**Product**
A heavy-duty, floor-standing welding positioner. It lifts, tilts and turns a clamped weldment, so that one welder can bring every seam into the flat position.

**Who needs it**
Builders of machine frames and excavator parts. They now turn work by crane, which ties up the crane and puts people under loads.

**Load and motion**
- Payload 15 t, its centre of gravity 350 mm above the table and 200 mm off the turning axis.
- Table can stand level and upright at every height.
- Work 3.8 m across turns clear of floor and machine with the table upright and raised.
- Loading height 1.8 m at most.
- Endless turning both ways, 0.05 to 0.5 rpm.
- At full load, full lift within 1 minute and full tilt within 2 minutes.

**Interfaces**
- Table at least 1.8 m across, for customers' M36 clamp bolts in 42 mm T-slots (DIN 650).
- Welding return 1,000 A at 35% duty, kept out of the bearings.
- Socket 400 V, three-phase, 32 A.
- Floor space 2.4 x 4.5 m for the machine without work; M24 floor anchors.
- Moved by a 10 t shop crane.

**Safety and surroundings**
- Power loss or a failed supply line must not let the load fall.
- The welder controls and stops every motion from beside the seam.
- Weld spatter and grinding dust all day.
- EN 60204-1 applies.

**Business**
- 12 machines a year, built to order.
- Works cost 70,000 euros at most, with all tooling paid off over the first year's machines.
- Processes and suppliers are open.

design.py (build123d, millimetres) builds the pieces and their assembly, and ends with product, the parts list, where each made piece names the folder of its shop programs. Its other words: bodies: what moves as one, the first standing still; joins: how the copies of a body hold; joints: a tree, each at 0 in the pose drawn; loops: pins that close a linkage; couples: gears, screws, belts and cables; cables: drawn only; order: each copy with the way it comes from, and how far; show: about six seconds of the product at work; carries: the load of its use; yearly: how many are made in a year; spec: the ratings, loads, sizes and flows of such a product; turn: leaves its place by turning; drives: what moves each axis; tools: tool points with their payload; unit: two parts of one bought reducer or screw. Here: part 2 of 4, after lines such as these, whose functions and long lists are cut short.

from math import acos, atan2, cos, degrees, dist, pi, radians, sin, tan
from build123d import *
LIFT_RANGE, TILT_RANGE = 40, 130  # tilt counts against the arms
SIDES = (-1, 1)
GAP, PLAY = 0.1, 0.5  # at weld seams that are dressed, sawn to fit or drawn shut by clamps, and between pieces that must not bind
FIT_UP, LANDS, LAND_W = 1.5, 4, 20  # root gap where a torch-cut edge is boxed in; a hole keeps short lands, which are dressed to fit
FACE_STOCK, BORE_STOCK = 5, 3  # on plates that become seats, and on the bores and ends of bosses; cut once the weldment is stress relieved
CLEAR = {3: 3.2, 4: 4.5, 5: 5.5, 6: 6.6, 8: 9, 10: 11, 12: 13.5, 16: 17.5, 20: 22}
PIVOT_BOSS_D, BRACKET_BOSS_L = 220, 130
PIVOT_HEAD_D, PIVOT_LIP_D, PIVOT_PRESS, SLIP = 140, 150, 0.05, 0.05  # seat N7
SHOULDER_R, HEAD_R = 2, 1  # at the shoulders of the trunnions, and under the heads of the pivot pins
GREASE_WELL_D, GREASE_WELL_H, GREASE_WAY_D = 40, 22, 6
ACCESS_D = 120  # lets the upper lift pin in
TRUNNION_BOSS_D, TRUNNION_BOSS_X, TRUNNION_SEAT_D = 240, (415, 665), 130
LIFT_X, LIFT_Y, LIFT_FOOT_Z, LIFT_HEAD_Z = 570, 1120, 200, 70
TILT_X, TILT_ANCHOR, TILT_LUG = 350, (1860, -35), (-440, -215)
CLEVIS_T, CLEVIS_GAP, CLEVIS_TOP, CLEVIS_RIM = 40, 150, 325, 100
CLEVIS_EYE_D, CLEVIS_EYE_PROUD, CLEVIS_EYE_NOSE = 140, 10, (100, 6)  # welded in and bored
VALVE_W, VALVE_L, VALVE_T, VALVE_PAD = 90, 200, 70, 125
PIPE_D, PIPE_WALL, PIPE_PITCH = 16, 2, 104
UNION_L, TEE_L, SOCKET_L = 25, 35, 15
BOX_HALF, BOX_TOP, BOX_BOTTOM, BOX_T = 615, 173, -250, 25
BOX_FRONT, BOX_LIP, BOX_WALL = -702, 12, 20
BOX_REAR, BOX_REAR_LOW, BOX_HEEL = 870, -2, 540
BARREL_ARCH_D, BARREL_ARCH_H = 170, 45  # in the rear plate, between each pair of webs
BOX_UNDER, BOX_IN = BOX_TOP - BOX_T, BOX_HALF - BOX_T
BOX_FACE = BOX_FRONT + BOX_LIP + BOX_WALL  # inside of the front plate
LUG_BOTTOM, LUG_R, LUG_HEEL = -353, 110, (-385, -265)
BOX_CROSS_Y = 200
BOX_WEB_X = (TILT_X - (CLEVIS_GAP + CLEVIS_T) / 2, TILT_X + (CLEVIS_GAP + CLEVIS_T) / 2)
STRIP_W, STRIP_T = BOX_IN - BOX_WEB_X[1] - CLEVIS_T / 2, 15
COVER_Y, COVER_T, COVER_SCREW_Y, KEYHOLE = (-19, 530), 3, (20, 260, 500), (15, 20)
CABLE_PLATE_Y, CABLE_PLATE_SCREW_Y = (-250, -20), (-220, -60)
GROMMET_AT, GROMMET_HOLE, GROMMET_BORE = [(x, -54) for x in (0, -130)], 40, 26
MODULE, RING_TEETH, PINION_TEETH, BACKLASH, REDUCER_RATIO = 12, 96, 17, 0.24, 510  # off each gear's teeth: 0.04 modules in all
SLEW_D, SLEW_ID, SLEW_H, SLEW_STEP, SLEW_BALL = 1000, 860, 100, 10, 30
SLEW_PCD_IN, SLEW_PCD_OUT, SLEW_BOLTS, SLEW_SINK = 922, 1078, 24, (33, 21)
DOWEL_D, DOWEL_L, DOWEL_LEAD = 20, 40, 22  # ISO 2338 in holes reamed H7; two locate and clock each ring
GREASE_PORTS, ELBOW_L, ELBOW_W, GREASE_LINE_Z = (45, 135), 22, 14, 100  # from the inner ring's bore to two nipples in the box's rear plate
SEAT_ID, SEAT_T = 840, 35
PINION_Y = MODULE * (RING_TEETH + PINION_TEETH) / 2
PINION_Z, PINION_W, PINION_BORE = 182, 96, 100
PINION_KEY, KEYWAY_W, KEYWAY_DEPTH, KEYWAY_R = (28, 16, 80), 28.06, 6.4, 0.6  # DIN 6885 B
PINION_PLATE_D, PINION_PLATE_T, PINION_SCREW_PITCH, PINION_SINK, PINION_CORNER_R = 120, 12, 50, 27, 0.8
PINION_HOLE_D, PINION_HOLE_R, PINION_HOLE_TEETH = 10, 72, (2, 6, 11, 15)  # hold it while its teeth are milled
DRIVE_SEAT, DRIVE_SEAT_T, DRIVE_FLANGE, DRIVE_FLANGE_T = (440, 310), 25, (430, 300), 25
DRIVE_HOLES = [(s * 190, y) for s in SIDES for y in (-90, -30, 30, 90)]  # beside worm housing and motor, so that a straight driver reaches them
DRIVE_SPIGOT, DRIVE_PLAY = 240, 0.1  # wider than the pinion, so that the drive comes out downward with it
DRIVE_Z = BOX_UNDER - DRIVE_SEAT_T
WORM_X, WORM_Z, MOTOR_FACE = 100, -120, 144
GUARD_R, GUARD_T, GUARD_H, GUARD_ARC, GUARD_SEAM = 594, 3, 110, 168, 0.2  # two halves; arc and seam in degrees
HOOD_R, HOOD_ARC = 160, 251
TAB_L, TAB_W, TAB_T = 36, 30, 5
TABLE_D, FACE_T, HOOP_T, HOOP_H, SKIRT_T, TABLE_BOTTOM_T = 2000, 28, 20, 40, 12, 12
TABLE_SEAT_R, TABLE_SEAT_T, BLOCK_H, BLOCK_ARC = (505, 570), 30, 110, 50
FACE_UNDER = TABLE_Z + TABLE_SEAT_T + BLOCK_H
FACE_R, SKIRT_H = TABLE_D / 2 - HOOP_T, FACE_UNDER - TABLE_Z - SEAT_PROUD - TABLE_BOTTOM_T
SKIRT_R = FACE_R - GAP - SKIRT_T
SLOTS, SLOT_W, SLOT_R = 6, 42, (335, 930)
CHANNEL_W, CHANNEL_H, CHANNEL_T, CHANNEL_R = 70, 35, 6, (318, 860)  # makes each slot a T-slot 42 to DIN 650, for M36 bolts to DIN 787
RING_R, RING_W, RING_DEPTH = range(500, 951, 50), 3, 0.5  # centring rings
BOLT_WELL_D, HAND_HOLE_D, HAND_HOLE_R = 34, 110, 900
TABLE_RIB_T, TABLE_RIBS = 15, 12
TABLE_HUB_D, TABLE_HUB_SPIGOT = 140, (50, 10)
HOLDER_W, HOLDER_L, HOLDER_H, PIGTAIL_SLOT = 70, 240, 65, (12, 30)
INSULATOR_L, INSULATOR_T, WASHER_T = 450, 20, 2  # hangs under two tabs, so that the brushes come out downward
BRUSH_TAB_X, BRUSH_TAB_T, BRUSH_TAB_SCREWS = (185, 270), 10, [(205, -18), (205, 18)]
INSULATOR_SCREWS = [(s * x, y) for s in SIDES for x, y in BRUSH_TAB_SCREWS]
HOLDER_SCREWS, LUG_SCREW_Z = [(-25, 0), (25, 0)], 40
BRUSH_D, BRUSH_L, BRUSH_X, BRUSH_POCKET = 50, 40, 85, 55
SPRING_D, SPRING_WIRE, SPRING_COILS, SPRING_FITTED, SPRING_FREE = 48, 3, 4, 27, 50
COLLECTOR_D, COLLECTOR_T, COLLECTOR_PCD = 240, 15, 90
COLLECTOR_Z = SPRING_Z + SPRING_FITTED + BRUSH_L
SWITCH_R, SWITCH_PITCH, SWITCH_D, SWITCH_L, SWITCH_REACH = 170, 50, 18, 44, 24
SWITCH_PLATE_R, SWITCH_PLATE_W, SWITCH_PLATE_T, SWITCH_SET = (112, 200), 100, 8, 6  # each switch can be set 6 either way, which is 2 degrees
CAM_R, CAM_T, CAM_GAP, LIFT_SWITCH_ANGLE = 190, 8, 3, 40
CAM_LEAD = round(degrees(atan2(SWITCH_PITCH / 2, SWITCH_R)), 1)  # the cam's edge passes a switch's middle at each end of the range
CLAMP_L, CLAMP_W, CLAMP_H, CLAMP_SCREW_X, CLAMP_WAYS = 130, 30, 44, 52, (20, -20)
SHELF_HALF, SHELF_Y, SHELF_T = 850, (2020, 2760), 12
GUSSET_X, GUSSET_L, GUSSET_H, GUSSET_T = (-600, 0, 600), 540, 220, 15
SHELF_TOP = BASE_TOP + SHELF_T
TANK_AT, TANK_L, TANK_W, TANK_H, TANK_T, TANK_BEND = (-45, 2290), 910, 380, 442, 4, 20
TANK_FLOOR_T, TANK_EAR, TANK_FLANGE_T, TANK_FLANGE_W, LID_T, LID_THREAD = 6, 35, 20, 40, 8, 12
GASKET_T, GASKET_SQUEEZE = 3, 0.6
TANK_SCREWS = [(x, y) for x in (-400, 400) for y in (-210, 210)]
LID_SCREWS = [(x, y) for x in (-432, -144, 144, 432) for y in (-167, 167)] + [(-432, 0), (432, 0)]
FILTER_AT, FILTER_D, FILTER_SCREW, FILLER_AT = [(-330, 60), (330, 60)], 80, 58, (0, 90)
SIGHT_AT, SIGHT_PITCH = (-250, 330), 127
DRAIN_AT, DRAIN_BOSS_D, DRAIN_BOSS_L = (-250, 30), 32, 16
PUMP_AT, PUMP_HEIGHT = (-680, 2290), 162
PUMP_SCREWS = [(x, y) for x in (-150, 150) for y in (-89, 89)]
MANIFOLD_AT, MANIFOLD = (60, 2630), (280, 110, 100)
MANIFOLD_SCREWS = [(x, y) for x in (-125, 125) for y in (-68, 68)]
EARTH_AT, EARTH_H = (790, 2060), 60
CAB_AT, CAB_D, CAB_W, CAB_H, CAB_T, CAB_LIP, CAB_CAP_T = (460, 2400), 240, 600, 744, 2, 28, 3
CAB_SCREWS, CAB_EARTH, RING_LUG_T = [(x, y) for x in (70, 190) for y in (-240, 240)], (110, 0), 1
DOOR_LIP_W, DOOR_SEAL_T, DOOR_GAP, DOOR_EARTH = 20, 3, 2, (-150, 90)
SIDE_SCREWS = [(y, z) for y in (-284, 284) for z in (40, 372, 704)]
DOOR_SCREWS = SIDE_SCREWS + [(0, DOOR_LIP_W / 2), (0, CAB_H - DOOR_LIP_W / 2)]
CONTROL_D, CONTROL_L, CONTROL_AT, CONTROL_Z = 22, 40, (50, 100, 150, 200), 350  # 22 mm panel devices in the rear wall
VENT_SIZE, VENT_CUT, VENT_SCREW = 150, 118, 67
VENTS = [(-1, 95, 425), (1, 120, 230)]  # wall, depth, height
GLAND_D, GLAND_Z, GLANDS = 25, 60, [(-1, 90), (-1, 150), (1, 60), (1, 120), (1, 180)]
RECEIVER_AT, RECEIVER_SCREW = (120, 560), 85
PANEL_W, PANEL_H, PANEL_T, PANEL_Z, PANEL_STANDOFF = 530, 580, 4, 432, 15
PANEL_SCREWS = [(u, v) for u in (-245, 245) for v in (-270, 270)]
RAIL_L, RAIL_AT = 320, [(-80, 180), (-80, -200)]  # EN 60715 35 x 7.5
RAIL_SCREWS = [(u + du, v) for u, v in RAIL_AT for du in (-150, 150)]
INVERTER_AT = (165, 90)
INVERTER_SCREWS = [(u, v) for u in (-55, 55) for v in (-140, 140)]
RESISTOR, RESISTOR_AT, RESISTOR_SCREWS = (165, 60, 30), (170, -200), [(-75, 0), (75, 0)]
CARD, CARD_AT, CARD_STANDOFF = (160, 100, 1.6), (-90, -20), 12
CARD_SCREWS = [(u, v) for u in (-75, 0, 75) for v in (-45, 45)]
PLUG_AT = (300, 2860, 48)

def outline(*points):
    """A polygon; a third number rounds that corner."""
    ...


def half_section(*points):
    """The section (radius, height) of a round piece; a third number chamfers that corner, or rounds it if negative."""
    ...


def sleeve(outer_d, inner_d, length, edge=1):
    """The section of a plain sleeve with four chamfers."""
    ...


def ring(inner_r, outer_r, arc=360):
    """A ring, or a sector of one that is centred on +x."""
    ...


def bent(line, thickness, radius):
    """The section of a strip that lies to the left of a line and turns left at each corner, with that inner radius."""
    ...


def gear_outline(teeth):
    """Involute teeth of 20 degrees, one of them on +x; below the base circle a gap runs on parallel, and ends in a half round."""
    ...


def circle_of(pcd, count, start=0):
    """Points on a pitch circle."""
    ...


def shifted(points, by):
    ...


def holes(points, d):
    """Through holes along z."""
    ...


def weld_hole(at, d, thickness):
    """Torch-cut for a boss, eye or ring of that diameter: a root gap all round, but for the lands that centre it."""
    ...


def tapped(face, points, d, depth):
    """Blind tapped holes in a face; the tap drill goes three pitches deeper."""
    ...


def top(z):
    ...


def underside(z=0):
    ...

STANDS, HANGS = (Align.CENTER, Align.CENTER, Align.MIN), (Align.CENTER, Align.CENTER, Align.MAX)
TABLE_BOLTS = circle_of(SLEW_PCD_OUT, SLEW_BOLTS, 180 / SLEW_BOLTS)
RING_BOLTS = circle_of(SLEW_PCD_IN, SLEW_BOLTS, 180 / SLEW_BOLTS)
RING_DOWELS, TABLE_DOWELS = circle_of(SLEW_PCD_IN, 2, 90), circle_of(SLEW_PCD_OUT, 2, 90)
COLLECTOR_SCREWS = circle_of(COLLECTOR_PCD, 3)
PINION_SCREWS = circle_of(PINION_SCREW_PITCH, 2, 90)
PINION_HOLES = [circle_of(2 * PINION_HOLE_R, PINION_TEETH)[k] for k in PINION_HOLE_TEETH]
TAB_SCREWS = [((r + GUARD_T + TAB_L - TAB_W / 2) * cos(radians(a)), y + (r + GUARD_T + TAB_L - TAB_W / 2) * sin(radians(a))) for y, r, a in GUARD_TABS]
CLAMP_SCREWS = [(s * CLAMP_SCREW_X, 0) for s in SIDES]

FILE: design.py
def make_pipe_tee():
    """ISO 8434-1 16 S; it runs along x, and its branch points along z."""
    ways = ((1, 0, 0), (-1, 0, 0), (0, 0, 1))
    with BuildPart() as part:
        Box(24, 24, 24)
        for way in ways:
            with Locations(Plane((0, 0, 0), z_dir=way)):
                Cylinder(11, TEE_L, align=STANDS)
            with BuildSketch(Plane(Vector(way) * TEE_L, z_dir=way)):
                RegularPolygon(27 / 2, 6, major_radius=False)
            extrude(amount=-SOCKET_L)
        for way in ways:
            with Locations(Plane(Vector(way) * TEE_L, z_dir=way)):
                Cylinder(PIPE_D / 2, SOCKET_L, align=HANGS, mode=Mode.SUBTRACT)
                Cylinder(PIPE_D / 2 - PIPE_WALL - 0.5 * way[2], TEE_L, align=HANGS, mode=Mode.SUBTRACT)
    return part.part


def pipe_length(cylinder_x):
    return cylinder_x - VALVE_W / 2 - UNION_L - TEE_L + 2 * SOCKET_L


def make_lift_pipe():
    with BuildPart() as part:
        extrude(ring(PIPE_D / 2 - PIPE_WALL, PIPE_D / 2), pipe_length(LIFT_X))
    return part.part


def make_tilt_pipe():
    with BuildPart() as part:
        extrude(ring(PIPE_D / 2 - PIPE_WALL, PIPE_D / 2), pipe_length(TILT_X))
    return part.part


# ================================================================ tilt box
BOX_BACK = BOX_REAR - BOX_WALL  # inside of the rear plate
LAP_Z, LAP_RELIEF = (BOX_UNDER + BOX_REAR_LOW) / 2, FIT_UP  # webs and cross plates halve into each other, against the inner side of each slot
GREASE_X = round((SLEW_ID / 2 - ELBOW_L) * cos(radians(GREASE_PORTS[0]))) + ELBOW_W
GREASE_HOLES = [(s * GREASE_X, GREASE_LINE_Z - LAP_Z) for s in SIDES]
BARREL_ARCHES = [(s * TILT_X, BOX_REAR_LOW - LAP_Z + BARREL_ARCH_H - BARREL_ARCH_D / 2) for s in SIDES]


def make_box_top():
    front, rear, half = BOX_FRONT - BOX_LIP / 2, BOX_REAR + BOX_LIP / 2, BOX_HALF + BOX_LIP
    with BuildPart() as part:
        extrude(outline((-half, front), (half, front), (half, rear), (-half, rear)), BOX_T)
        weld_hole((0, 0), SLEW_D, BOX_T)
        holes([(0, PINION_Y)], DRIVE_SPIGOT + 2 * BORE_STOCK)
        holes(TAB_SCREWS, 8)
    return part.part


def make_box_side():
    with BuildPart() as part:
        extrude(outline((BOX_FRONT, BOX_BOTTOM), (BOX_HEEL, BOX_BOTTOM), (BOX_REAR, BOX_REAR_LOW), (BOX_REAR, BOX_UNDER), (BOX_FRONT, BOX_UNDER)), BOX_T)
        weld_hole((0, 0), TRUNNION_BOSS_D, BOX_T)
    return part.part


def make_box_front():
    with BuildPart() as part:
        Box(2 * BOX_IN, BOX_UNDER - BOX_BOTTOM, BOX_WALL, align=STANDS)
    return part.part


def make_box_rear():
    """Arched over the tilt barrels, so that it clears them until the pistons bottom."""
    with BuildPart() as part:
        Box(2 * BOX_IN, BOX_UNDER - BOX_REAR_LOW, BOX_WALL, align=STANDS)
        holes(BARREL_ARCHES, BARREL_ARCH_D)
        holes(GREASE_HOLES, 10)  # M10 x 1
    return part.part


def box_web():
    """Runs the length of the box, and drops below it as a lug for a tilt cylinder."""
    with BuildPart() as part:
        extrude(outline((BOX_FACE, BOX_UNDER), (BOX_FACE, LUG_BOTTOM, LUG_R), (LUG_HEEL[0], LUG_BOTTOM, LUG_R / 2), (LUG_HEEL[1], BOX_BOTTOM), (BOX_HEEL, BOX_BOTTOM),
                        (BOX_HEEL + 100, BOX_REAR_LOW, 40), (BOX_BACK, BOX_REAR_LOW), (BOX_BACK, BOX_UNDER)), CLEVIS_T)
        with Locations(*[(s * (BOX_CROSS_Y + FIT_UP), BOX_UNDER) for s in SIDES]):
            Box(BOX_WALL + 2 * FIT_UP, 2 * (BOX_UNDER - LAP_Z + LAP_RELIEF), CLEVIS_T, align=STANDS, mode=Mode.SUBTRACT)
        weld_hole(TILT_LUG, CLEVIS_EYE_D, CLEVIS_T)
    return part.part


COVER_THREAD = 16


def make_inner_box_web():
    with BuildPart() as part:
        add(box_web())
        holes([(0, 0)], ACCESS_D)
        tapped(Plane((0, BOX_BOTTOM, CLEVIS_T / 2), (1, 0, 0), (0, -1, 0)), [(y, 0) for y in CABLE_PLATE_SCREW_Y + COVER_SCREW_Y], 8, COVER_THREAD)
    return part.part


def make_outer_box_web():
    with BuildPart() as part:
        add(box_web())
        weld_hole((0, 0), TRUNNION_BOSS_D, CLEVIS_T)
    return part.part


def make_box_cross_plate():
    with BuildPart() as part:
        extrude(outline((-BOX_IN, BOX_REAR_LOW), (BOX_IN, BOX_REAR_LOW), (BOX_IN, BOX_UNDER), (-BOX_IN, BOX_UNDER)), BOX_WALL)
        with Locations(*[(s * (x + FIT_UP), BOX_REAR_LOW) for s in SIDES for x in BOX_WEB_X]):
            Box(CLEVIS_T + 2 * FIT_UP, 2 * (LAP_Z - BOX_REAR_LOW + LAP_RELIEF), BOX_WALL, align=STANDS, mode=Mode.SUBTRACT)
    return part.part


def make_box_strip():
    with BuildPart() as part:
        near, far, relief = TILT_LUG[0] - CLEVIS_EYE_D / 2, TILT_LUG[0] + CLEVIS_EYE_D / 2, 2 * CLEVIS_EYE_PROUD  # clears the eye and its pin
        extrude(outline((0, BOX_FACE), (STRIP_W, BOX_FACE), (STRIP_W, BOX_HEEL), (0, BOX_HEEL), (0, far), (relief, far, 8), (relief, near, 8), (0, near)), STRIP_T)
    return part.part


def make_trunnion_boss():
    with BuildPart() as part:
        revolve(sleeve(TRUNNION_BOSS_D, TRUNNION_SEAT_D, TRUNNION_BOSS_X[1] - TRUNNION_BOSS_X[0], SHOULDER_R), Axis.Z)
    return part.part


def dowel_holes(points, face):
    """Reamed through, with a lead-in at the face."""
    with Locations(top(face)), Locations(*points):
        CounterSinkHole(DOWEL_D / 2, DOWEL_LEAD / 2, counter_sink_angle=90)


def make_slewing_seat():
    with BuildPart() as part:
        extrude(ring(SEAT_ID / 2, SLEW_D / 2), SEAT_T)
        holes(RING_BOLTS, 20)
        dowel_holes(RING_DOWELS, SEAT_T)
    return part.part


def make_drive_seat():
    """Its bore pilots the gear motor and takes the tooth force; it is bored from the slewing seat's dowel holes."""
    with BuildPart() as part:
        with BuildSketch():
            RectangleRounded(*DRIVE_SEAT, 20)
        extrude(amount=DRIVE_SEAT_T)
        holes([(0, 0)], DRIVE_SPIGOT + DRIVE_PLAY)
        holes(DRIVE_HOLES, 16)
    return part.part


COVER_HALF = BOX_WEB_X[0] + CLEVIS_T / 2 - 5
COVER_SCREWS, CABLE_PLATE_SCREWS = ([(s * BOX_WEB_X[0], y) for s in SIDES for y in row] for row in (COVER_SCREW_Y, CABLE_PLATE_SCREW_Y))


def cover_sheet(front, rear):
    return outline((-COVER_HALF, front, 5), (COVER_HALF, front, 5), (COVER_HALF, rear, 5), (-COVER_HALF, rear, 5))


def make_service_cover():
    """Hangs in keyholes on its slackened screws, and is slid off to the rear with both hands."""
    eye, slide = KEYHOLE
    with BuildPart() as part:
        extrude(cover_sheet(*COVER_Y), COVER_T)
        with BuildSketch():
            with Locations((WORM_X, 80)), GridLocations(1, 20, 1, 8):
                SlotOverall(120, 8)  # air for the motor's fan
            with Locations(*shifted(COVER_SCREWS, (0, -slide / 2))):
                SlotCenterToCenter(slide, CLEAR[8], rotation=90)
        extrude(amount=COVER_T, mode=Mode.SUBTRACT)
        holes(shifted(COVER_SCREWS, (0, -slide)), eye)
    return part.part


def make_cable_plate():
    """Its two holes are open to the edge, so that it comes away from the cables."""
    with BuildPart() as part:
        extrude(cover_sheet(*CABLE_PLATE_Y), COVER_T)
        with Locations(*GROMMET_AT):
            Box(GROMMET_BORE, GROMMET_HOLE, COVER_T, align=(Align.CENTER, Align.MIN, Align.MIN), mode=Mode.SUBTRACT)
        holes(GROMMET_AT, GROMMET_HOLE)
        holes(CABLE_PLATE_SCREWS, CLEAR[8])
    return part.part


def make_grommet():
    bore, neck, lip = GROMMET_BORE / 2, GROMMET_HOLE / 2, GROMMET_HOLE / 2 + 3
    with BuildPart() as part:
        revolve(half_section((bore, -3), (lip, -3, 1), (lip, 0), (neck, 0), (neck, COVER_T), (lip, COVER_T), (lip, COVER_T + 3, 2), (bore, COVER_T + 3)), Axis.Z)
    return part.part


# ================================================================ turn drive
SLEW_RING_H, SLEW_THREAD = SLEW_H - SLEW_STEP, 52
SHAFT_SHOULDER = PINION_Z - DRIVE_Z
SHAFT_END = SHAFT_SHOULDER + PINION_W - PINION_PLATE_T - 1
KEY_Z = SHAFT_END + 0.8 - PINION_KEY[2] / 2  # shut in by the pinion plate
KEY_R = PINION_BORE / 2 + KEYWAY_DEPTH - 0.4 - PINION_KEY[1]
WORM_DROP = WORM_Z - DRIVE_Z
GREASE_FACES = [Plane((SLEW_ID / 2 * cos(radians(a)), SLEW_ID / 2 * sin(radians(a)), SLEW_H / 2), (0, 0, -1), (-cos(radians(a)), -sin(radians(a)), 0)) for a in GREASE_PORTS]


def make_slewing_inner_ring():
    """With its row of balls."""
    with BuildPart() as part:
        revolve(sleeve(SLEW_D - 2, SLEW_ID, SLEW_RING_H, 2), Axis.Z)
        with Locations(top(SLEW_H / 2)):
            Torus(SLEW_D / 2, SLEW_BALL / 2)
        with Locations(top(SLEW_RING_H)), Locations(*RING_BOLTS):
            CounterBoreHole(CLEAR[20] / 2, SLEW_SINK[0] / 2, SLEW_SINK[1])
        with Locations(underside()), Locations(*RING_DOWELS):
            Hole(DOWEL_D / 2, DOWEL_L / 2)
        with Locations(*GREASE_FACES):
            CounterBoreHole(GREASE_WAY_D / 2, 10 / 2, 12, (SLEW_D - SLEW_ID - SLEW_BALL) / 2)  # M10 x 1, and on to the raceway
    return part.part


def make_slewing_gear_ring():
    """A gap between two teeth lies on +x."""
    with BuildPart() as part:
        extrude(gear_outline(RING_TEETH).rotate(Axis.Z, 180 / RING_TEETH), SLEW_RING_H - SLEW_STEP, dir=(0, 0, 1))
        Cylinder(MODULE * (RING_TEETH / 2 - 1.25) - 2, SLEW_RING_H, align=STANDS)
        holes([(0, 0)], SLEW_D + 2)
        with Locations(top(SLEW_H / 2 - SLEW_STEP)):
            Torus(SLEW_D / 2, SLEW_BALL / 2 + 0.05, mode=Mode.SUBTRACT)
        tapped(top(SLEW_RING_H), TABLE_BOLTS, 20, SLEW_THREAD)
        with Locations(top(SLEW_RING_H)), Locations(*TABLE_DOWELS):
            Hole(DOWEL_D / 2, DOWEL_L / 2)
    return part.part


def make_dowel():
    r = DOWEL_D / 2
    with BuildPart() as part:
        revolve(half_section((0, 0), (r, 0, 2), (r, DOWEL_L, 2), (0, DOWEL_L)), Axis.Z)
    return part.part


def make_grease_union():
    """M10 x 1, for a line of 6."""
    with BuildPart() as part:
        with BuildSketch():
            RegularPolygon(ELBOW_W / 2, 6, major_radius=False)
        extrude(amount=ELBOW_W)
        Cylinder(10 / 2, 8, align=HANGS)
    return part.part


def make_grease_elbow():
    """The same with a banjo, whose outlet points to +x."""
    with BuildPart() as part:
        add(make_grease_union())
        with Locations(top(ELBOW_L)):
            Box(ELBOW_W, ELBOW_W, ELBOW_W + 2)
            Cylinder(6, ELBOW_W, rotation=(0, 90, 0), align=STANDS)
    return part.part


def make_pinion():
    with BuildPart() as part:
        extrude(gear_outline(PINION_TEETH), PINION_W, dir=(0, 0, 1))
        with Locations(top(PINION_W)):
            CounterBoreHole(PINION_BORE / 2, PINION_PLATE_D / 2 + 2 * PLAY, PINION_PLATE_T)
        fillet(part.edges().filter_by_position(Axis.Z, 1, PINION_W - 1).filter_by(GeomType.CIRCLE).sort_by(SortBy.RADIUS)[-1], PINION_CORNER_R)
        with BuildSketch():
            RectangleRounded(PINION_BORE + 2 * KEYWAY_DEPTH, KEYWAY_W, KEYWAY_R)
        extrude(amount=PINION_W, mode=Mode.SUBTRACT)
        holes(PINION_HOLES, PINION_HOLE_D)
    return part.part


def make_pinion_plate():
    with BuildPart() as part:
        Cylinder(PINION_PLATE_D / 2, PINION_PLATE_T, align=STANDS)
        with Locations(top(PINION_PLATE_T)), Locations(*PINION_SCREWS):
            CounterSinkHole(CLEAR[12] / 2, PINION_SINK / 2, counter_sink_angle=90)
    return part.part


def make_pinion_key():
    with BuildPart() as part:
        Box(PINION_KEY[0], PINION_KEY[2], PINION_KEY[1], align=STANDS)
        chamfer(part.edges().filter_by(Axis.Y), KEYWAY_R)
    return part.part


def output_section(play):
    """Output shaft, planet carrier and worm wheel of the reducer; with play, the room for them."""
    steps = [(WORM_DROP - 45, 30), (WORM_DROP - 20, 74), (WORM_DROP + 20, 30), (-130, 100), (-50, 60)]
    points = [(0, steps[0][0] - play)]
    for (z, r), (_, before) in zip(steps, [(0, 0), *steps]):
        height = z - play if r > before else z + play
        points += [(before + play, height)] * bool(before) + [(r + play, height)]
    return half_section(*points, (60 + play, SHAFT_SHOULDER), (0, SHAFT_SHOULDER))


def rotor_section(play):
    """Worm, motor shaft and rotor core along z, from the motor's flange; with play, the room for them."""
    return half_section((0, -MOTOR_FACE - 80 - play), (25 + play, -MOTOR_FACE - 80 - play), (25 + play, -40 + play), (15 + play, -40 + play), (15 + play, 60 - play), (55 + play, 60 - play),
                        (55 + play, 220 + play), (15 + play, 220 + play), (15 + play, 325 + play), (0, 325 + play))


MOTOR_PLANE = Plane((WORM_X, -MOTOR_FACE, WORM_DROP), (1, 0, 0), (0, -1, 0))


def make_reducer_housing():
    """Hangs from its flange face: spigot, planetary stage, worm stage, IEC 112 B5 flange."""
    with BuildPart() as part:
        revolve(half_section((0, 55), (DRIVE_SPIGOT / 2, 55, 4), (DRIVE_SPIGOT / 2, 0), (122, 0), (122, -150, 12), (80, -150),
                             (80, WORM_DROP + 70), (112, WORM_DROP + 70, 12), (112, WORM_DROP - 70, 12), (0, WORM_DROP - 70)), Axis.Z)
        with BuildSketch():
            RectangleRounded(*DRIVE_FLANGE, 20)
        extrude(amount=-DRIVE_FLANGE_T)
        with Locations(MOTOR_PLANE):
            Cylinder(58, MOTOR_FACE + 105, align=HANGS)
            Cylinder(125, 14, align=HANGS)
        revolve(output_section(0.1), Axis.Z, mode=Mode.SUBTRACT)
        revolve(MOTOR_PLANE * rotor_section(0.1), Axis(MOTOR_PLANE.origin, MOTOR_PLANE.z_dir), mode=Mode.SUBTRACT)
        with Locations(*DRIVE_HOLES):
            Hole(CLEAR[16] / 2, DRIVE_FLANGE_T)
    return part.part


def make_reducer_output():
    with BuildPart() as part:
        revolve(output_section(0), Axis.Z)
        revolve(half_section((0, SHAFT_SHOULDER), ((PINION_BORE - SLIP) / 2, SHAFT_SHOULDER), ((PINION_BORE - SLIP) / 2, SHAFT_END, 1), (0, SHAFT_END)), Axis.Z)
        for hand in SIDES:
            with Locations(Plane((hand * KEY_R, 0, KEY_Z), (0, hand, 0), (hand, 0, 0))):
                add(make_pinion_key(), mode=Mode.SUBTRACT)
        tapped(top(SHAFT_END), PINION_SCREWS, 12, 24)
    return part.part


def finned_frame(radius, start, length):
    """The ribbed stator housing of a cage motor, along z."""
    with BuildPart() as part:
        with BuildSketch(top(start)):
            Circle(radius - 14)
            with PolarLocations(radius - 8, 24, 7.5):
                Rectangle(16, 5)
        extrude(amount=length)
    return part.part


def make_turn_motor():
    """IEC 112M B5 along z, with its terminal box on -x."""
    with BuildPart() as part:
        Cylinder(125, 14, align=STANDS)
        Cylinder(90, 274, align=STANDS)
        add(finned_frame(110, 35, 215))
        with Locations((-125, 0, 190)):
            Box(70, 110, 110)
        revolve(rotor_section(0.1), Axis.Z, mode=Mode.SUBTRACT)
    return part.part


def make_motor_rotor():
    with BuildPart() as part:
        revolve(rotor_section(0), Axis.Z)
    return part.part


def make_motor_brake():
    with BuildPart() as part:
        revolve(sleeve(150, 30.2, 60, 3), Axis.Z)
    return part.part


def make_fan_cowl():
    """Covers the brake, and carries the separately driven fan behind its grille."""
    with BuildPart() as part:
        revolve(half_section((90, 0), (110, 0), (110, 180, 15), (0, 180), (0, 120), (40, 120), (40, 177), (93, 177), (107, 163), (107, 3), (90, 3)), Axis.Z)
        with Locations(top(140)), PolarLocations(65, 7):
            Box(60, 3, 30, rotation=(35, 0, 0))
        with BuildSketch(top(175)):
            with PolarLocations(68, 18):
                SlotOverall(42, 8)
        extrude(amount=6, mode=Mode.SUBTRACT)
        with Locations(Plane((-110, 0, 49), z_dir=(-1, 0, 0))):
            Hole(8 / 2, 5)  # for the brake's lead
    return part.part


def make_guard_band():
    """One of two halves; with the hood off, each slides round to the front and comes out under the table."""
    with BuildPart() as part:
        extrude(ring(GUARD_R, GUARD_R + GUARD_T, GUARD_ARC - GUARD_SEAM), GUARD_H)
    return part.part


def make_pinion_hood():
    """Slides off to the rear, so that the teeth can be greased."""
    with BuildPart() as part:
        extrude(ring(HOOD_R, HOOD_R + GUARD_T, HOOD_ARC), GUARD_H)
    return part.part


def make_guard_tab():
    with BuildPart() as part:
        extrude(outline((0, -TAB_W / 2), (TAB_L, -TAB_W / 2, 8), (TAB_L, TAB_W / 2, 8), (0, TAB_W / 2)), TAB_T)
        holes([(TAB_L - TAB_W / 2, 0)], CLEAR[8])
    return part.part


# ================================================================ table
TABLE_HUB_L = FACE_UNDER - COLLECTOR_Z - COLLECTOR_T
COLLECTOR_THREAD = 16
OUTER_RIB_R = (TABLE_SEAT_R[1] + FIT_UP, SKIRT_R - GAP)
INNER_RIB_R = (TABLE_HUB_D / 2 + GAP, TABLE_SEAT_R[0] - GAP)
CHANNEL_HALF, CHANNEL_DROP, CHANNEL_L = CHANNEL_W / 2 + CHANNEL_T, CHANNEL_H + CHANNEL_T, CHANNEL_R[1] - CHANNEL_R[0]
CHANNEL_LINE = [(-CHANNEL_HALF, 0), (-CHANNEL_HALF, -CHANNEL_DROP), (CHANNEL_HALF, -CHANNEL_DROP), (CHANNEL_HALF, 0)]
CHANNEL_PLATE = (round(2 * (TABLE_SEAT_R[0] * sin(radians(180 / SLOTS - BLOCK_ARC / 2)) - FIT_UP)), BLOCK_H - CHANNEL_DROP, CHANNEL_T)


def make_table_face():
    with BuildPart() as part:
        Cylinder(FACE_R - GAP, FACE_T, align=STANDS)
        for r in RING_R:
            extrude(top(FACE_T) * ring(r - RING_W / 2, r + RING_W / 2), -RING_DEPTH, mode=Mode.SUBTRACT)
        with BuildSketch():
            with PolarLocations(sum(SLOT_R) / 2, SLOTS):
                SlotOverall(SLOT_R[1] - SLOT_R[0], SLOT_W)
        extrude(amount=FACE_T, mode=Mode.SUBTRACT)
        holes(TABLE_BOLTS, BOLT_WELL_D)
    return part.part


def make_table_hoop():
    """The raised upper edge of the rim, rolled since no lathe here swings the table."""
    with BuildPart() as part:
        extrude(ring(FACE_R, TABLE_D / 2), HOOP_H)
    return part.part


def make_table_skirt():
    with BuildPart() as part:
        extrude(ring(SKIRT_R, SKIRT_R + SKIRT_T), SKIRT_H)
    return part.part


def make_table_bottom():
    with BuildPart() as part:
        Cylinder(TABLE_D / 2, TABLE_BOTTOM_T, align=STANDS)
        weld_hole((0, 0), 2 * TABLE_SEAT_R[1], TABLE_BOTTOM_T)
        holes(circle_of(2 * HAND_HOLE_R, SLOTS), HAND_HOLE_D)
    return part.part


def make_table_seat():
    with BuildPart() as part:
        extrude(ring(*TABLE_SEAT_R), TABLE_SEAT_T)
        holes(TABLE_BOLTS, CLEAR[20])
        dowel_holes(TABLE_DOWELS, TABLE_SEAT_T)
    return part.part


def make_slot_channel():
    """Keys and carries a clamp bolt's head, and keeps spatter off bearing and drive. Bolts go in, and dirt comes out, by the hand hole at its outer end."""
    with BuildPart() as part:
        extrude(bent(CHANNEL_LINE, CHANNEL_T, CHANNEL_T), CHANNEL_L)
    return part.part


def make_channel_plate():
    """One shuts a channel's inner end, and one the gap under it between two bolt blocks."""
    with BuildPart() as part:
        Box(*CHANNEL_PLATE, align=STANDS)
    return part.part


def make_bolt_block():
    """Stands between two slots, and carries the heads of four table bolts."""
    with BuildPart() as part:
        extrude(ring(*TABLE_SEAT_R, BLOCK_ARC), BLOCK_H)
        holes(TABLE_BOLTS[:2] + TABLE_BOLTS[-2:], CLEAR[20])
    return part.part


def make_outer_table_rib():
    with BuildPart() as part:
        Box(OUTER_RIB_R[1] - OUTER_RIB_R[0], SKIRT_H, TABLE_RIB_T, align=STANDS)
    return part.part


def make_inner_table_rib():
    with BuildPart() as part:
        Box(INNER_RIB_R[1] - INNER_RIB_R[0], BLOCK_H, TABLE_RIB_T, align=STANDS)
    return part.part


def make_table_hub():
    spigot, rise = TABLE_HUB_SPIGOT[0] / 2 - 0.1, TABLE_HUB_SPIGOT[1]
    with BuildPart() as part:
        revolve(half_section((0, 0), (TABLE_HUB_D / 2, 0, 1), (TABLE_HUB_D / 2, TABLE_HUB_L, 1), (spigot, TABLE_HUB_L), (spigot, TABLE_HUB_L + rise, 1), (0, TABLE_HUB_L + rise)), Axis.Z)
        tapped(top(TABLE_HUB_L), COLLECTOR_SCREWS, 8, COLLECTOR_THREAD)
    return part.part


# ================================================================ welding return
HOLDER_THREAD, LUG_THREAD, BRUSH_PLAY, LUG_T = 18, 26, 0.2, 8
SPRING_WASHER, TOOTHED_WASHER = (12.2, 21.1, 2.5), (8.4, 15, 0.8)  # DIN 127 B M12 and DIN 6798 A M8


def make_collector():
    with BuildPart() as part:
        revolve(sleeve(COLLECTOR_D, TABLE_HUB_SPIGOT[0], COLLECTOR_T), Axis.Z)
        holes(COLLECTOR_SCREWS, CLEAR[8])
    return part.part


def make_brush_tab():
    near, far = BRUSH_TAB_X
    with BuildPart() as part:
        extrude(outline((near, -HOLDER_W / 2, 8), (far, -HOLDER_W / 2), (far, HOLDER_W / 2), (near, HOLDER_W / 2, 8)), BRUSH_TAB_T)
        holes(BRUSH_TAB_SCREWS, 8)
    return part.part


def make_insulator():
    with BuildPart() as part:
        Box(INSULATOR_L, HOLDER_W, INSULATOR_T, align=STANDS)
        holes(INSULATOR_SCREWS + HOLDER_SCREWS, CLEAR[8])
    return part.part

def make_brush_holder():
    with BuildPart() as part:
        Box(HOLDER_L, HOLDER_W, HOLDER_H, align=STANDS)
        with Locations(*[(s * BRUSH_X, 0, HOLDER_H) for s in SIDES]):
            Hole(BRUSH_D / 2, BRUSH_POCKET)
            Box(PIGTAIL_SLOT[0], HOLDER_W, PIGTAIL_SLOT[1], align=(Align.CENTER, Align.MAX, Align.MAX), mode=Mode.SUBTRACT)
        tapped(underside(), HOLDER_SCREWS, 8, HOLDER_THREAD)
        tapped(Plane((0, -HOLDER_W / 2, LUG_SCREW_Z), (1, 0, 0), (0, -1, 0)), [(0, 0)], 12, LUG_THREAD)
    return part.part


def make_wide_washer():
    """ISO 7093 M8."""
    with BuildPart() as part:
        extrude(ring(8.4 / 2, 24 / 2), WASHER_T)
    return part.part


def lock_washer(bore, outside, thickness):
    """Drawn flat, as it sits under its screw or nut."""
    with BuildPart() as part:
        extrude(ring(bore / 2, outside / 2), thickness)
    return part.part


def make_brush_spring():
    """The coils are drawn as a plain ring."""
    with BuildPart() as part:
        extrude(ring(SPRING_D / 2 - SPRING_WIRE, SPRING_D / 2), SPRING_FITTED)
    return part.part


def make_earth_brush():
    r = (BRUSH_D - BRUSH_PLAY) / 2
    with BuildPart() as part:
        revolve(half_section((0, 0), (r, 0, 1), (r, BRUSH_L, 1), (0, BRUSH_L)), Axis.Z)
    return part.part


def make_cable_lug():
    """For 240 mm2; the palm lies on z = 0, and the barrel points to -y."""
    with BuildPart() as part:
        with Locations((0, -12)):
            Box(38, 60, LUG_T, align=STANDS)
        with Locations(Plane((0, -35, 19), (1, 0, 0), (0, -1, 0))):
            Cylinder(15, 55, align=STANDS)
        with Locations(Plane((0, -90, 19), (1, 0, 0), (0, -1, 0))):
            Hole(12, 40)
        holes([(0, 0)], 13)
    return part.part


def make_earth_terminal():
    """A standoff insulator with an M10 foot and an M12 stud."""
    with BuildPart() as part:
        revolve(half_section((0, -10), (5, -10), (5, 0), (30, 0), (30, 12), (22, 16), (22, 44), (30, 48), (30, EARTH_H), (6, EARTH_H), (6, 95, 1), (0, 95)), Axis.Z)
    return part.part


# ================================================================ limit switches and cable clamps
SWITCH_AT = [(SWITCH_R, s * SWITCH_PITCH / 2) for s in SIDES]


def make_switch_plate():
    near, far = SWITCH_PLATE_R
    with BuildPart() as part:
        extrude(outline((near, -SWITCH_PLATE_W / 2), (far, -SWITCH_PLATE_W / 2, 10), (far, SWITCH_PLATE_W / 2, 10), (near, SWITCH_PLATE_W / 2)), SWITCH_PLATE_T)
        with BuildSketch():
            with Locations(*SWITCH_AT):
                SlotCenterToCenter(2 * SWITCH_SET, SWITCH_D + 2 * PLAY, rotation=90)
        extrude(amount=SWITCH_PLATE_T, mode=Mode.SUBTRACT)
    return part.part


def make_lift_cam():
    """Covers both switches within the range, and leaves one at each end."""
    with BuildPart() as part:
        extrude(ring(PIVOT_BOSS_D / 2 + GAP, CAM_R, LIFT_RANGE + 2 * CAM_LEAD), CAM_T)
    return part.part


def make_tilt_cam():
    with BuildPart() as part:
        extrude(ring(TRUNNION_BOSS_D / 2 + GAP, CAM_R, TILT_RANGE + 2 * CAM_LEAD), CAM_T)
    return part.part


def make_limit_switch():
    with BuildPart() as part:
        revolve(half_section((0, 0), (SWITCH_D / 2, 0, 1), (SWITCH_D / 2, SWITCH_L - 6), (4, SWITCH_L - 6), (4, SWITCH_L), (0, SWITCH_L)), Axis.Z)
    return part.part


def hex_nut(d, across_flats, height):
    with BuildPart() as part:
        with BuildSketch():
            RegularPolygon(across_flats / 2, 6, major_radius=False)
            Circle(d / 2, mode=Mode.SUBTRACT)
        extrude(amount=height)
    return part.part


def make_switch_nut():
    return hex_nut(SWITCH_D, 24, 4)


def twin_clamp(*bores):
    """Its two halves are drawn as one."""
    with BuildPart() as part:
        Box(CLAMP_L, CLAMP_W, CLAMP_H, align=STANDS)
        for x, d in zip(CLAMP_WAYS, bores):
            with Locations(Plane((x, 0, CLAMP_H / 2), z_dir=(0, 1, 0))):
                Hole(d / 2)
        holes(CLAMP_SCREWS, CLEAR[8])
    return part.part


def make_cable_clamp():
    return twin_clamp(24, 18)


def make_hose_clamp():
    return twin_clamp(18, 18)


# ================================================================ power unit
TANK_LINE = [(TANK_L / 2, 0), (TANK_L / 2, TANK_W / 2), (-TANK_L / 2, TANK_W / 2), (-TANK_L / 2, 0)]
TANK_Z = SHELF_TOP + TANK_FLOOR_T
LID_Z = TANK_Z + TANK_H + TANK_FLANGE_T + GASKET_T - GASKET_SQUEEZE
FILTER_SCREWS = [(x, y + s * FILTER_SCREW) for x, y in FILTER_AT for s in SIDES]
SIGHT_HOLES = [(SIGHT_AT[0], SIGHT_AT[1] + s * SIGHT_PITCH / 2) for s in SIDES]
SHELF_M10 = shifted(TANK_SCREWS, TANK_AT) + shifted(PUMP_SCREWS, PUMP_AT) + [EARTH_AT]
SHELF_M8 = shifted(MANIFOLD_SCREWS, MANIFOLD_AT) + shifted(CAB_SCREWS + [CAB_EARTH], CAB_AT)
FILLER_THREAD, DRAIN_THREAD, FILTER_FLANGE_T = 27, 16, 8


def make_shelf():
    with BuildPart() as part:
        extrude(outline((-SHELF_HALF, SHELF_Y[0]), (SHELF_HALF, SHELF_Y[0]), (SHELF_HALF, SHELF_Y[1], 40), (-SHELF_HALF, SHELF_Y[1], 40)), SHELF_T)
        holes(SHELF_M10, 10)
        holes(SHELF_M8, 8)
    return part.part


def make_shelf_gusset():
    with BuildPart() as part:
        extrude(outline((0, 0), (0, -GUSSET_H), (40, -GUSSET_H), (GUSSET_L, -40), (GUSSET_L, 0)), GUSSET_T)
    return part.part


def make_tank_floor():
    with BuildPart() as part:
        with BuildSketch():
            RectangleRounded(TANK_L + 2 * TANK_FLOOR_T, TANK_W + 2 * TANK_EAR, 10)
        extrude(amount=TANK_FLOOR_T)
        holes(TANK_SCREWS, CLEAR[10])
    return part.part


def make_tank_front():
    with BuildPart() as part:
        extrude(bent(TANK_LINE, TANK_T, TANK_BEND), TANK_H)
    return part.part


def make_tank_back():
    with BuildPart() as part:
        add(make_tank_front())
        for points, d in ((SIGHT_HOLES, CLEAR[10]), ([DRAIN_AT], DRAIN_THREAD + 2)):
            with Locations(*[Plane((x, TANK_W / 2, z), z_dir=(0, 1, 0)) for x, z in points]):
                Hole(d / 2, TANK_T)
    return part.part


def make_drain_boss():
    with BuildPart() as part:
        Cylinder(DRAIN_BOSS_D / 2, DRAIN_BOSS_L, align=STANDS)
        holes([(0, 0)], DRAIN_THREAD)  # M16 x 1.5
    return part.part


def tank_frame(thickness):
    with BuildPart() as part:
        with BuildSketch():
            RectangleRounded(TANK_L, TANK_W, TANK_BEND + TANK_T)
            RectangleRounded(TANK_L - 2 * TANK_FLANGE_W, TANK_W - 2 * TANK_FLANGE_W, 10, mode=Mode.SUBTRACT)
        extrude(amount=thickness)
    return part.part


def make_tank_flange():
    """Its holes are blind, so that none passes the gasket by."""
    with BuildPart() as part:
        add(tank_frame(TANK_FLANGE_T))
        tapped(top(TANK_FLANGE_T), LID_SCREWS, 8, LID_THREAD)
    return part.part


def make_tank_gasket():
    with BuildPart() as part:
        add(tank_frame(GASKET_T))
        holes(LID_SCREWS, CLEAR[8])
    return part.part


def make_tank_lid():
    with BuildPart() as part:
        with BuildSketch():
            RectangleRounded(TANK_L, TANK_W, TANK_BEND + TANK_T)
        extrude(amount=LID_T)
        holes(LID_SCREWS, CLEAR[8])
        holes(FILTER_AT, FILTER_D + 2)
        holes(FILTER_SCREWS, 8)
        holes([FILLER_AT], FILLER_THREAD)  # M27 x 2
    return part.part


def tank_filter(depth):
    """A tank-top filter; its bowl hangs in the oil, and its port points to +x."""
    with BuildPart() as part:
        with BuildSketch():
            SlotOverall(2 * FILTER_SCREW + 28, FILTER_D + 20, rotation=90)
        extrude(amount=FILTER_FLANGE_T)
        revolve(half_section((0, -depth), (FILTER_D / 2, -depth, 8), (FILTER_D / 2, 0), (44, 0), (44, 55, 6), (0, 55)), Axis.Z)
        with Locations(Plane((0, 0, 31), z_dir=(1, 0, 0))):
            Cylinder(19, 60, align=STANDS)
        holes([(0, s * FILTER_SCREW) for s in SIDES], CLEAR[8])
    return part.part


def make_suction_filter():
    return tank_filter(400)


def make_return_filter():
    return tank_filter(260)


def make_filler_cap():
    with BuildPart() as part:
        revolve(half_section((0, -14), (FILLER_THREAD / 2, -14, 1), (FILLER_THREAD / 2, 0), (20, 0), (20, 12), (35, 12), (35, 45, 8), (0, 45)), Axis.Z)
    return part.part


def make_sight_gauge():
    with BuildPart() as part:
        with BuildSketch():
            SlotOverall(SIGHT_PITCH + 36, 36, rotation=90)
        extrude(amount=20)
        holes([(0, s * SIGHT_PITCH / 2) for s in SIDES], 10.5)
    return part.part


def make_hollow_bolt():
    """Lets the oil into the level gauge."""
    with BuildPart() as part:
        with BuildSketch():
            RegularPolygon(17 / 2, 6, major_radius=False)
        extrude(amount=6)
        Cylinder(10 / 2, 35, align=HANGS)
        with Locations(underside(-35)):
            Hole(4 / 2, 28)
        with Locations(Plane((0, 0, -10), z_dir=(1, 0, 0))):
            Hole(3 / 2)
    return part.part


def make_drain_plug():
    with BuildPart() as part:
        with BuildSketch():
            RegularPolygon(22 / 2, 6, major_radius=False)
        extrude(amount=9)
        Cylinder(DRAIN_THREAD / 2, DRAIN_BOSS_L, align=HANGS)
    return part.part


PUMP_AXIS = Plane((0, 0, PUMP_HEIGHT), (-1, 0, 0), (0, 1, 0))


def make_pump_motor():
    """IEC 132M B35 along y, on two damping rails."""
    with BuildPart() as part:
        add(PUMP_AXIS * finned_frame(130, -120, 300))
        revolve(PUMP_AXIS * half_section((0, -215), (130, -215, 20), (130, -120), (105, -120), (105, 205), (150, 205), (150, 220), (0, 220)), Axis(PUMP_AXIS.origin, PUMP_AXIS.z_dir))
        with Locations((0, -89), (0, 89)):
            Box(330, 50, 20, align=STANDS)
            Box(230, 46, 100, align=STANDS)
        with Locations((0, 90, PUMP_HEIGHT + 110)):
            Box(120, 120, 75, align=STANDS)
        holes(PUMP_SCREWS, CLEAR[10])
    return part.part


def make_gear_pump():
    """With its bell housing, along z; the inlet faces +y and the outlet -x."""
    with BuildPart() as part:
        revolve(half_section((0, 0), (150, 0), (150, 14), (105, 14), (70, 110), (0, 110)), Axis.Z)
        with BuildSketch(top(110)):
            RectangleRounded(90, 110, 22)
        extrude(amount=110)
        for way, r in (((0, 1, 0), 20), ((-1, 0, 0), 14)):
            with Locations(Plane((0, 0, 165), z_dir=way)):
                Cylinder(r, 80, align=STANDS)
    return part.part


WORK_PORTS = [(-25, 30), (25, 30), (-25, 72), (25, 72)]
DIRECTIONAL_X, GAUGE_AT, GAUGE_THREAD = (10, 85), (-100, 25), 13.2  # G 1/4
SPOOL_SCREWS = [(x, y) for x in (-15.5, 15.5) for y in (-20.25, 20.25)]  # ISO 4401 size 03
SPOOL_TAPS = [(x + dx, y) for dx in DIRECTIONAL_X for x, y in SPOOL_SCREWS]


def make_manifold():
    """Pressure port and relief valve on -x, tank port on top, four work ports on +x."""
    length, width, height = MANIFOLD
    with BuildPart() as part:
        Box(*MANIFOLD, align=STANDS)
        Box(length, width + 50, 12, align=STANDS)
        with BuildSketch(Plane.YZ.offset(length / 2)):
            with Locations(*WORK_PORTS):
                RegularPolygon(27 / 2, 6, major_radius=False)
        extrude(amount=UNION_L)
        with BuildSketch(Plane.YZ.offset(-length / 2)):
            with Locations((-25, 70), (25, 40)):
                RegularPolygon(30 / 2, 6, major_radius=False)
        extrude(amount=-45)
        with Locations((-50, -25, height)):
            Cylinder(15, UNION_L, align=STANDS)
        holes(MANIFOLD_SCREWS, CLEAR[8])
        tapped(top(height), SPOOL_TAPS, 5, 13)
        with Locations((*GAUGE_AT, height)):
            Hole(GAUGE_THREAD / 2, 14)
    return part.part


def make_directional_valve():
    """ISO 4401 size 03, with a solenoid and a plug at each end."""
    with BuildPart() as part:
        Box(46, 76, 50, align=STANDS)
        with Locations(Plane((0, 0, 26), z_dir=(0, 1, 0))):
            Cylinder(21, 206)
        with Locations((0, -62, 40), (0, 62, 40)):
            Box(28, 28, 42, align=STANDS)
        holes(SPOOL_SCREWS, CLEAR[5])
    return part.part


def make_pressure_gauge():
    with BuildPart() as part:
        Cylinder(9, 40, align=STANDS)
        Cylinder(GAUGE_THREAD / 2, 11, align=HANGS)
        with Locations(Plane((0, 0, 66), z_dir=(0, 1, 0))):
            Cylinder(32, 30)
    return part.part


# ================================================================ cabinet
CAB_LINE = [(CAB_D, CAB_W / 2 - CAB_LIP), (CAB_D, CAB_W / 2), (0, CAB_W / 2), (0, -CAB_W / 2), (CAB_D, -CAB_W / 2), (CAB_D, CAB_LIP - CAB_W / 2)]
VENT_SCREWS = [(u, v) for u in (-VENT_SCREW, VENT_SCREW) for v in (-VENT_SCREW, VENT_SCREW)]
RECEIVER_SCREWS = [(0, s * RECEIVER_SCREW) for s in SIDES]
STANDOFF_D, CLINCH_D = {3: 4.2, 6: 8.7}, {4: (5.4, 7.9), 5: (6.4, 8.7)}  # shanks, and the nuts' bodies
RAIL_H = 7.5
PANEL_M4 = RAIL_SCREWS + shifted(INVERTER_SCREWS, INVERTER_AT) + shifted(RESISTOR_SCREWS, RESISTOR_AT)


def cabinet_wall(side, depth, height):
    """A place on the outside of the front (-1) or rear (1) wall."""
    return Plane((depth, side * CAB_W / 2, height), (-side, 0, 0), (0, side, 0))


def make_cabinet_shell():
    with BuildPart() as part:
        extrude(bent(CAB_LINE, CAB_T, CAB_T), CAB_H)
        with Locations(*[cabinet_wall(*vent) for vent in VENTS]):
            Box(VENT_CUT, VENT_CUT, 2 * CAB_T, mode=Mode.SUBTRACT)
            with Locations(*VENT_SCREWS):
                Hole(CLINCH_D[4][0] / 2, CAB_T)
        with Locations(*[cabinet_wall(side, depth, GLAND_Z) for side, depth in GLANDS]):
            Hole(GLAND_D / 2 + 0.25, CAB_T)
        with Locations(*[cabinet_wall(1, depth, CONTROL_Z) for depth in CONTROL_AT]):
            Hole(CONTROL_D / 2 + 0.25, CAB_T)
        with Locations(cabinet_wall(1, *RECEIVER_AT)):
            Hole(20 / 2, CAB_T)
            with Locations(*RECEIVER_SCREWS):
                Hole(CLINCH_D[4][0] / 2, CAB_T)
        with Locations(Plane.YZ), Locations(*shifted(PANEL_SCREWS, (0, PANEL_Z))):
            Cylinder(STANDOFF_D[6] / 2, CAB_T, align=STANDS, mode=Mode.SUBTRACT)
        with Locations(Plane.YZ.offset(CAB_D)), Locations(*SIDE_SCREWS):
            Hole(CLINCH_D[5][0] / 2, CAB_T)
    return part.part


def make_cabinet_roof():
    with BuildPart() as part:
        with BuildSketch():
            with Locations((CAB_D / 2, 0)):
                RectangleRounded(CAB_D, CAB_W, 2 * CAB_T)
        extrude(amount=CAB_CAP_T)
    return part.part


def make_cabinet_floor():
    with BuildPart() as part:
        add(make_cabinet_roof())
        holes(CAB_SCREWS + [CAB_EARTH], CLEAR[8])
    return part.part


def make_door_lip():
    """Completes the door's frame above and below."""
    with BuildPart() as part:
        Box(CAB_W - 2 * CAB_LIP, DOOR_LIP_W, CAB_T, align=STANDS)
        holes([(0, 0)], CLINCH_D[5][0])
    return part.part


def make_door_seal():
    with BuildPart() as part:
        with BuildSketch():
            with Locations((0, CAB_H / 2)):
                RectangleRounded(CAB_W - 4 * CAB_T, CAB_H, 6)
                RectangleRounded(CAB_W - 2 * CAB_LIP, CAB_H - 2 * DOOR_LIP_W, 3, mode=Mode.SUBTRACT)
        extrude(amount=DOOR_SEAL_T)
        holes(DOOR_SCREWS, CLEAR[5])
    return part.part


def make_cabinet_door():
    """Lifts off, as far as its earth strap lets it."""
    with BuildPart() as part:
        with BuildSketch():
            with Locations((0, CAB_H / 2)):
                RectangleRounded(CAB_W - 2 * CAB_T, CAB_H + CAB_CAP_T, 6)
        extrude(amount=CAB_CAP_T)
        holes(DOOR_SCREWS, CLEAR[5])
        holes([DOOR_EARTH], CLEAR[8])
    return part.part


def make_ring_lug():
    """For 6 mm2 and M8; its barrel points to -x."""
    with BuildPart() as part:
        with BuildSketch():
            Circle(14 / 2)
            Rectangle(22, 7, align=(Align.MAX, Align.CENTER))
        extrude(amount=RING_LUG_T)
        with Locations(Plane((-12, 0, 3.6), z_dir=(-1, 0, 0))):
            Cylinder(3.3, 10, align=STANDS)
        holes([(0, 0)], 8.4)
    return part.part


def make_mounting_plate():
    with BuildPart() as part:
        with BuildSketch():
            RectangleRounded(PANEL_W, PANEL_H, 6)
        extrude(amount=PANEL_T)
        holes(PANEL_SCREWS, CLEAR[6])
        holes(PANEL_M4, 4)
        holes(shifted(CARD_SCREWS, CARD_AT), STANDOFF_D[3])
    return part.part


def make_relay_card():
    with BuildPart() as part:
        Box(*CARD, align=STANDS)
        holes(CARD_SCREWS, CLEAR[3])
    return part.part


def standoff(d, length):
    with BuildPart() as part:
        extrude(ring(d / 2, STANDOFF_D[d] / 2), length)
    return part.part


def clinch_nut(d):
    shank, body = CLINCH_D[d]
    with BuildPart() as part:
        revolve(half_section((d / 2, -0.9), (shank / 2, -0.9), (shank / 2, 0), (body / 2, 0), (body / 2, 2), (d / 2, 2)), Axis.Z)
    return part.part


def make_mounting_rail():
    half = [(12.5, 1), (12.5, RAIL_H), (17.5, RAIL_H), (17.5, RAIL_H - 1), (13.5, RAIL_H - 1), (13.5, 0)]
    with BuildPart() as part:
        extrude(Plane.YZ * outline(*half, *[(-v, w) for v, w in half[::-1]]), RAIL_L / 2, both=True)
        holes(shifted(RAIL_SCREWS[:2], [-c for c in RAIL_AT[0]]), CLEAR[4])
    return part.part


def rail_device(width, height, depth):
    """A housing with a terminal step at each end, and two catches that snap behind the rail."""
    half = [(17.6, RAIL_H), (17.6, RAIL_H - 1.1), (17, RAIL_H - 1.1), (17.8, RAIL_H - 3), (18.8, RAIL_H - 3), (18.8, RAIL_H + 9), (21, RAIL_H + 9), (21, RAIL_H),
            (height / 2, RAIL_H), (height / 2, depth * 0.7), (height / 2 - 16, depth * 0.7), (height / 2 - 16, depth)]
    with BuildPart() as part:
        extrude(Plane.YZ * outline(*half, *[(-v, w) for v, w in half[::-1]]), width / 2, both=True)
    return part.part


# name: place along its rail, width, height, depth
RAIL_DEVICES = {"breaker": (-118, 54, 86, 75), "control breaker": (-62, 54, 86, 75), "pump contactor": (-10, 45, 130, 95), "brake contactor": (37, 45, 80, 90),
                "safety relay": (73, 23, 100, 115), "power supply": (120, 63, 125, 115), "terminals": (0, 240, 62, 50)}


def make_breaker():
    return rail_device(*RAIL_DEVICES["breaker"][1:])


def make_control_breaker():
    return rail_device(*RAIL_DEVICES["control breaker"][1:])


def make_pump_contactor():
    return rail_device(*RAIL_DEVICES["pump contactor"][1:])


def make_brake_contactor():
    return rail_device(*RAIL_DEVICES["brake contactor"][1:])


def make_safety_relay():
    return rail_device(*RAIL_DEVICES["safety relay"][1:])


def make_power_supply():
    return rail_device(*RAIL_DEVICES["power supply"][1:])


def make_terminal_strip():
    return rail_device(*RAIL_DEVICES["terminals"][1:])


def make_inverter():
    with BuildPart() as part:
        Box(140, 300, 4, align=STANDS)
        Box(140, 256, 160, align=STANDS)
        with Locations((0, 50, 160)):
            Box(70, 90, 6, align=STANDS)  # keypad with the speed display
        with Locations(top(14)), GridLocations(12, 1, 10, 1):
            Box(7, 256, 40, align=STANDS, mode=Mode.SUBTRACT)
        holes(INVERTER_SCREWS, CLEAR[4])
    return part.part


def make_braking_resistor():
    """Takes what a falling off-centre load gives back; it stands in the fan's draught."""
    length, width, height = RESISTOR
    with BuildPart() as part:
        Box(length, width - 10, 2, align=STANDS)
        Box(length - 30, width, height, align=STANDS)
        holes(RESISTOR_SCREWS, CLEAR[4])
    return part.part


def louvred_filter(fan_depth):
    with BuildPart() as part:
        with BuildSketch():
            RectangleRounded(VENT_SIZE, VENT_SIZE, 6)
        extrude(amount=6)
        Box(VENT_CUT - 2, VENT_CUT - 2, fan_depth, align=HANGS)
        with Locations(top(6)), GridLocations(1, 11, 1, 10):
            Box(VENT_CUT - 10, 6, 2 * (fan_depth + 7), mode=Mode.SUBTRACT)
        holes(VENT_SCREWS, CLEAR[4])
    return part.part


def make_outlet_filter():
    return louvred_filter(18)


def make_filter_fan():
    return louvred_filter(60)


def make_radio_receiver():
    with BuildPart() as part:
        Box(40, 2 * RECEIVER_SCREW + 16, 4, align=STANDS)
        with BuildSketch():
            RectangleRounded(110, 150, 10)
        extrude(amount=50)
        with Locations(Plane((35, 70, 25), z_dir=(0, 1, 0))):
            Cylinder(5, 130, align=STANDS)
        holes(RECEIVER_SCREWS, CLEAR[4])
    return part.part


def make_radio_remote():
    """The welder's own controls. Lies on its back: four hold-to-run buttons for lift and tilt; latching left, halt and right for the turn; speed knob, display and stop."""
    with BuildPart() as part:
        with BuildSketch():
            RectangleRounded(76, 220, 14)
        extrude(amount=40)
        with Locations((0, -74, 40)), GridLocations(30, 26, 2, 2):
            Cylinder(8, 4, align=STANDS)
        with Locations((0, -32, 40)), GridLocations(22, 1, 3, 1):
            Cylinder(8, 4, align=STANDS)
        for y, r, height in ((2, 12, 14), (84, 15, 16)):
            with Locations((0, y, 40)):
                Cylinder(r, height, align=STANDS)
        with Locations((0, 42, 40)):
            Box(54, 30, 1, align=HANGS, mode=Mode.SUBTRACT)
    return part.part


def make_mains_plug():
    """IEC 60309, 3P + N + E, along z from its cord grip."""
    with BuildPart() as part:
        revolve(half_section((0, 0), (17, 0, 2), (22, 35), (38, 60), (38, 115), (PLUG_AT[2], 115), (PLUG_AT[2], 128), (32, 128), (32, 172), (29, 172), (29, 130), (0, 130)), Axis.Z)
        with Locations(top(130)), PolarLocations(15, 5):
            Cylinder(3, 40, align=STANDS)
    return part.part


def make_cable_gland():
    """Drawn open, without the sealing insert that grips its one or four cables."""
    with BuildPart() as part:
        revolve(half_section((9.5, -10), (GLAND_D / 2, -10), (GLAND_D / 2, 0), (15, 0), (15, 28, 4), (9.5, 28)), Axis.Z)
        add(hex_nut(GLAND_D, 33, 6))
    return part.part


def make_gland_nut():
    return hex_nut(GLAND_D, 32, 6)


def panel_device(*head, length=CONTROL_L):
    """A 22 mm device: its threaded body with the terminals at the back, a bezel, and the head's section above it."""
    with BuildPart() as part:
        revolve(half_section((0, -length), (CONTROL_D / 2, -length, 1), (CONTROL_D / 2, 0), *head), Axis.Z)
    return part.part


def make_isolator_handle():
    with BuildPart() as part:
        add(panel_device((30, 0), (30, 10, 2), (0, 10), length=15))
        with Locations(top(10)):
            Box(12, 52, 20, align=STANDS)
    return part.part


def make_speed_knob():
    return panel_device((15, 0), (15, 6), (12, 6), (11, 24, 1), (0, 24))


def make_reset_button():
    return panel_device((15, 0), (15, 9, 1), (11, 9), (11, 12), (0, 12))


def make_stop_button():
    return panel_device((15, 0), (15, 10), (9, 10), (9, 18), (20, 18), (20, 30, 5), (0, 30))


def make_panel_nut():
    return hex_nut(CONTROL_D, 27, 6)


def make_isolator():
    """Screws onto its handle's neck from behind the wall."""
    with BuildPart() as part:
        Box(36, 46, 42, align=HANGS)
        Hole(CONTROL_D / 2, 14)
    return part.part
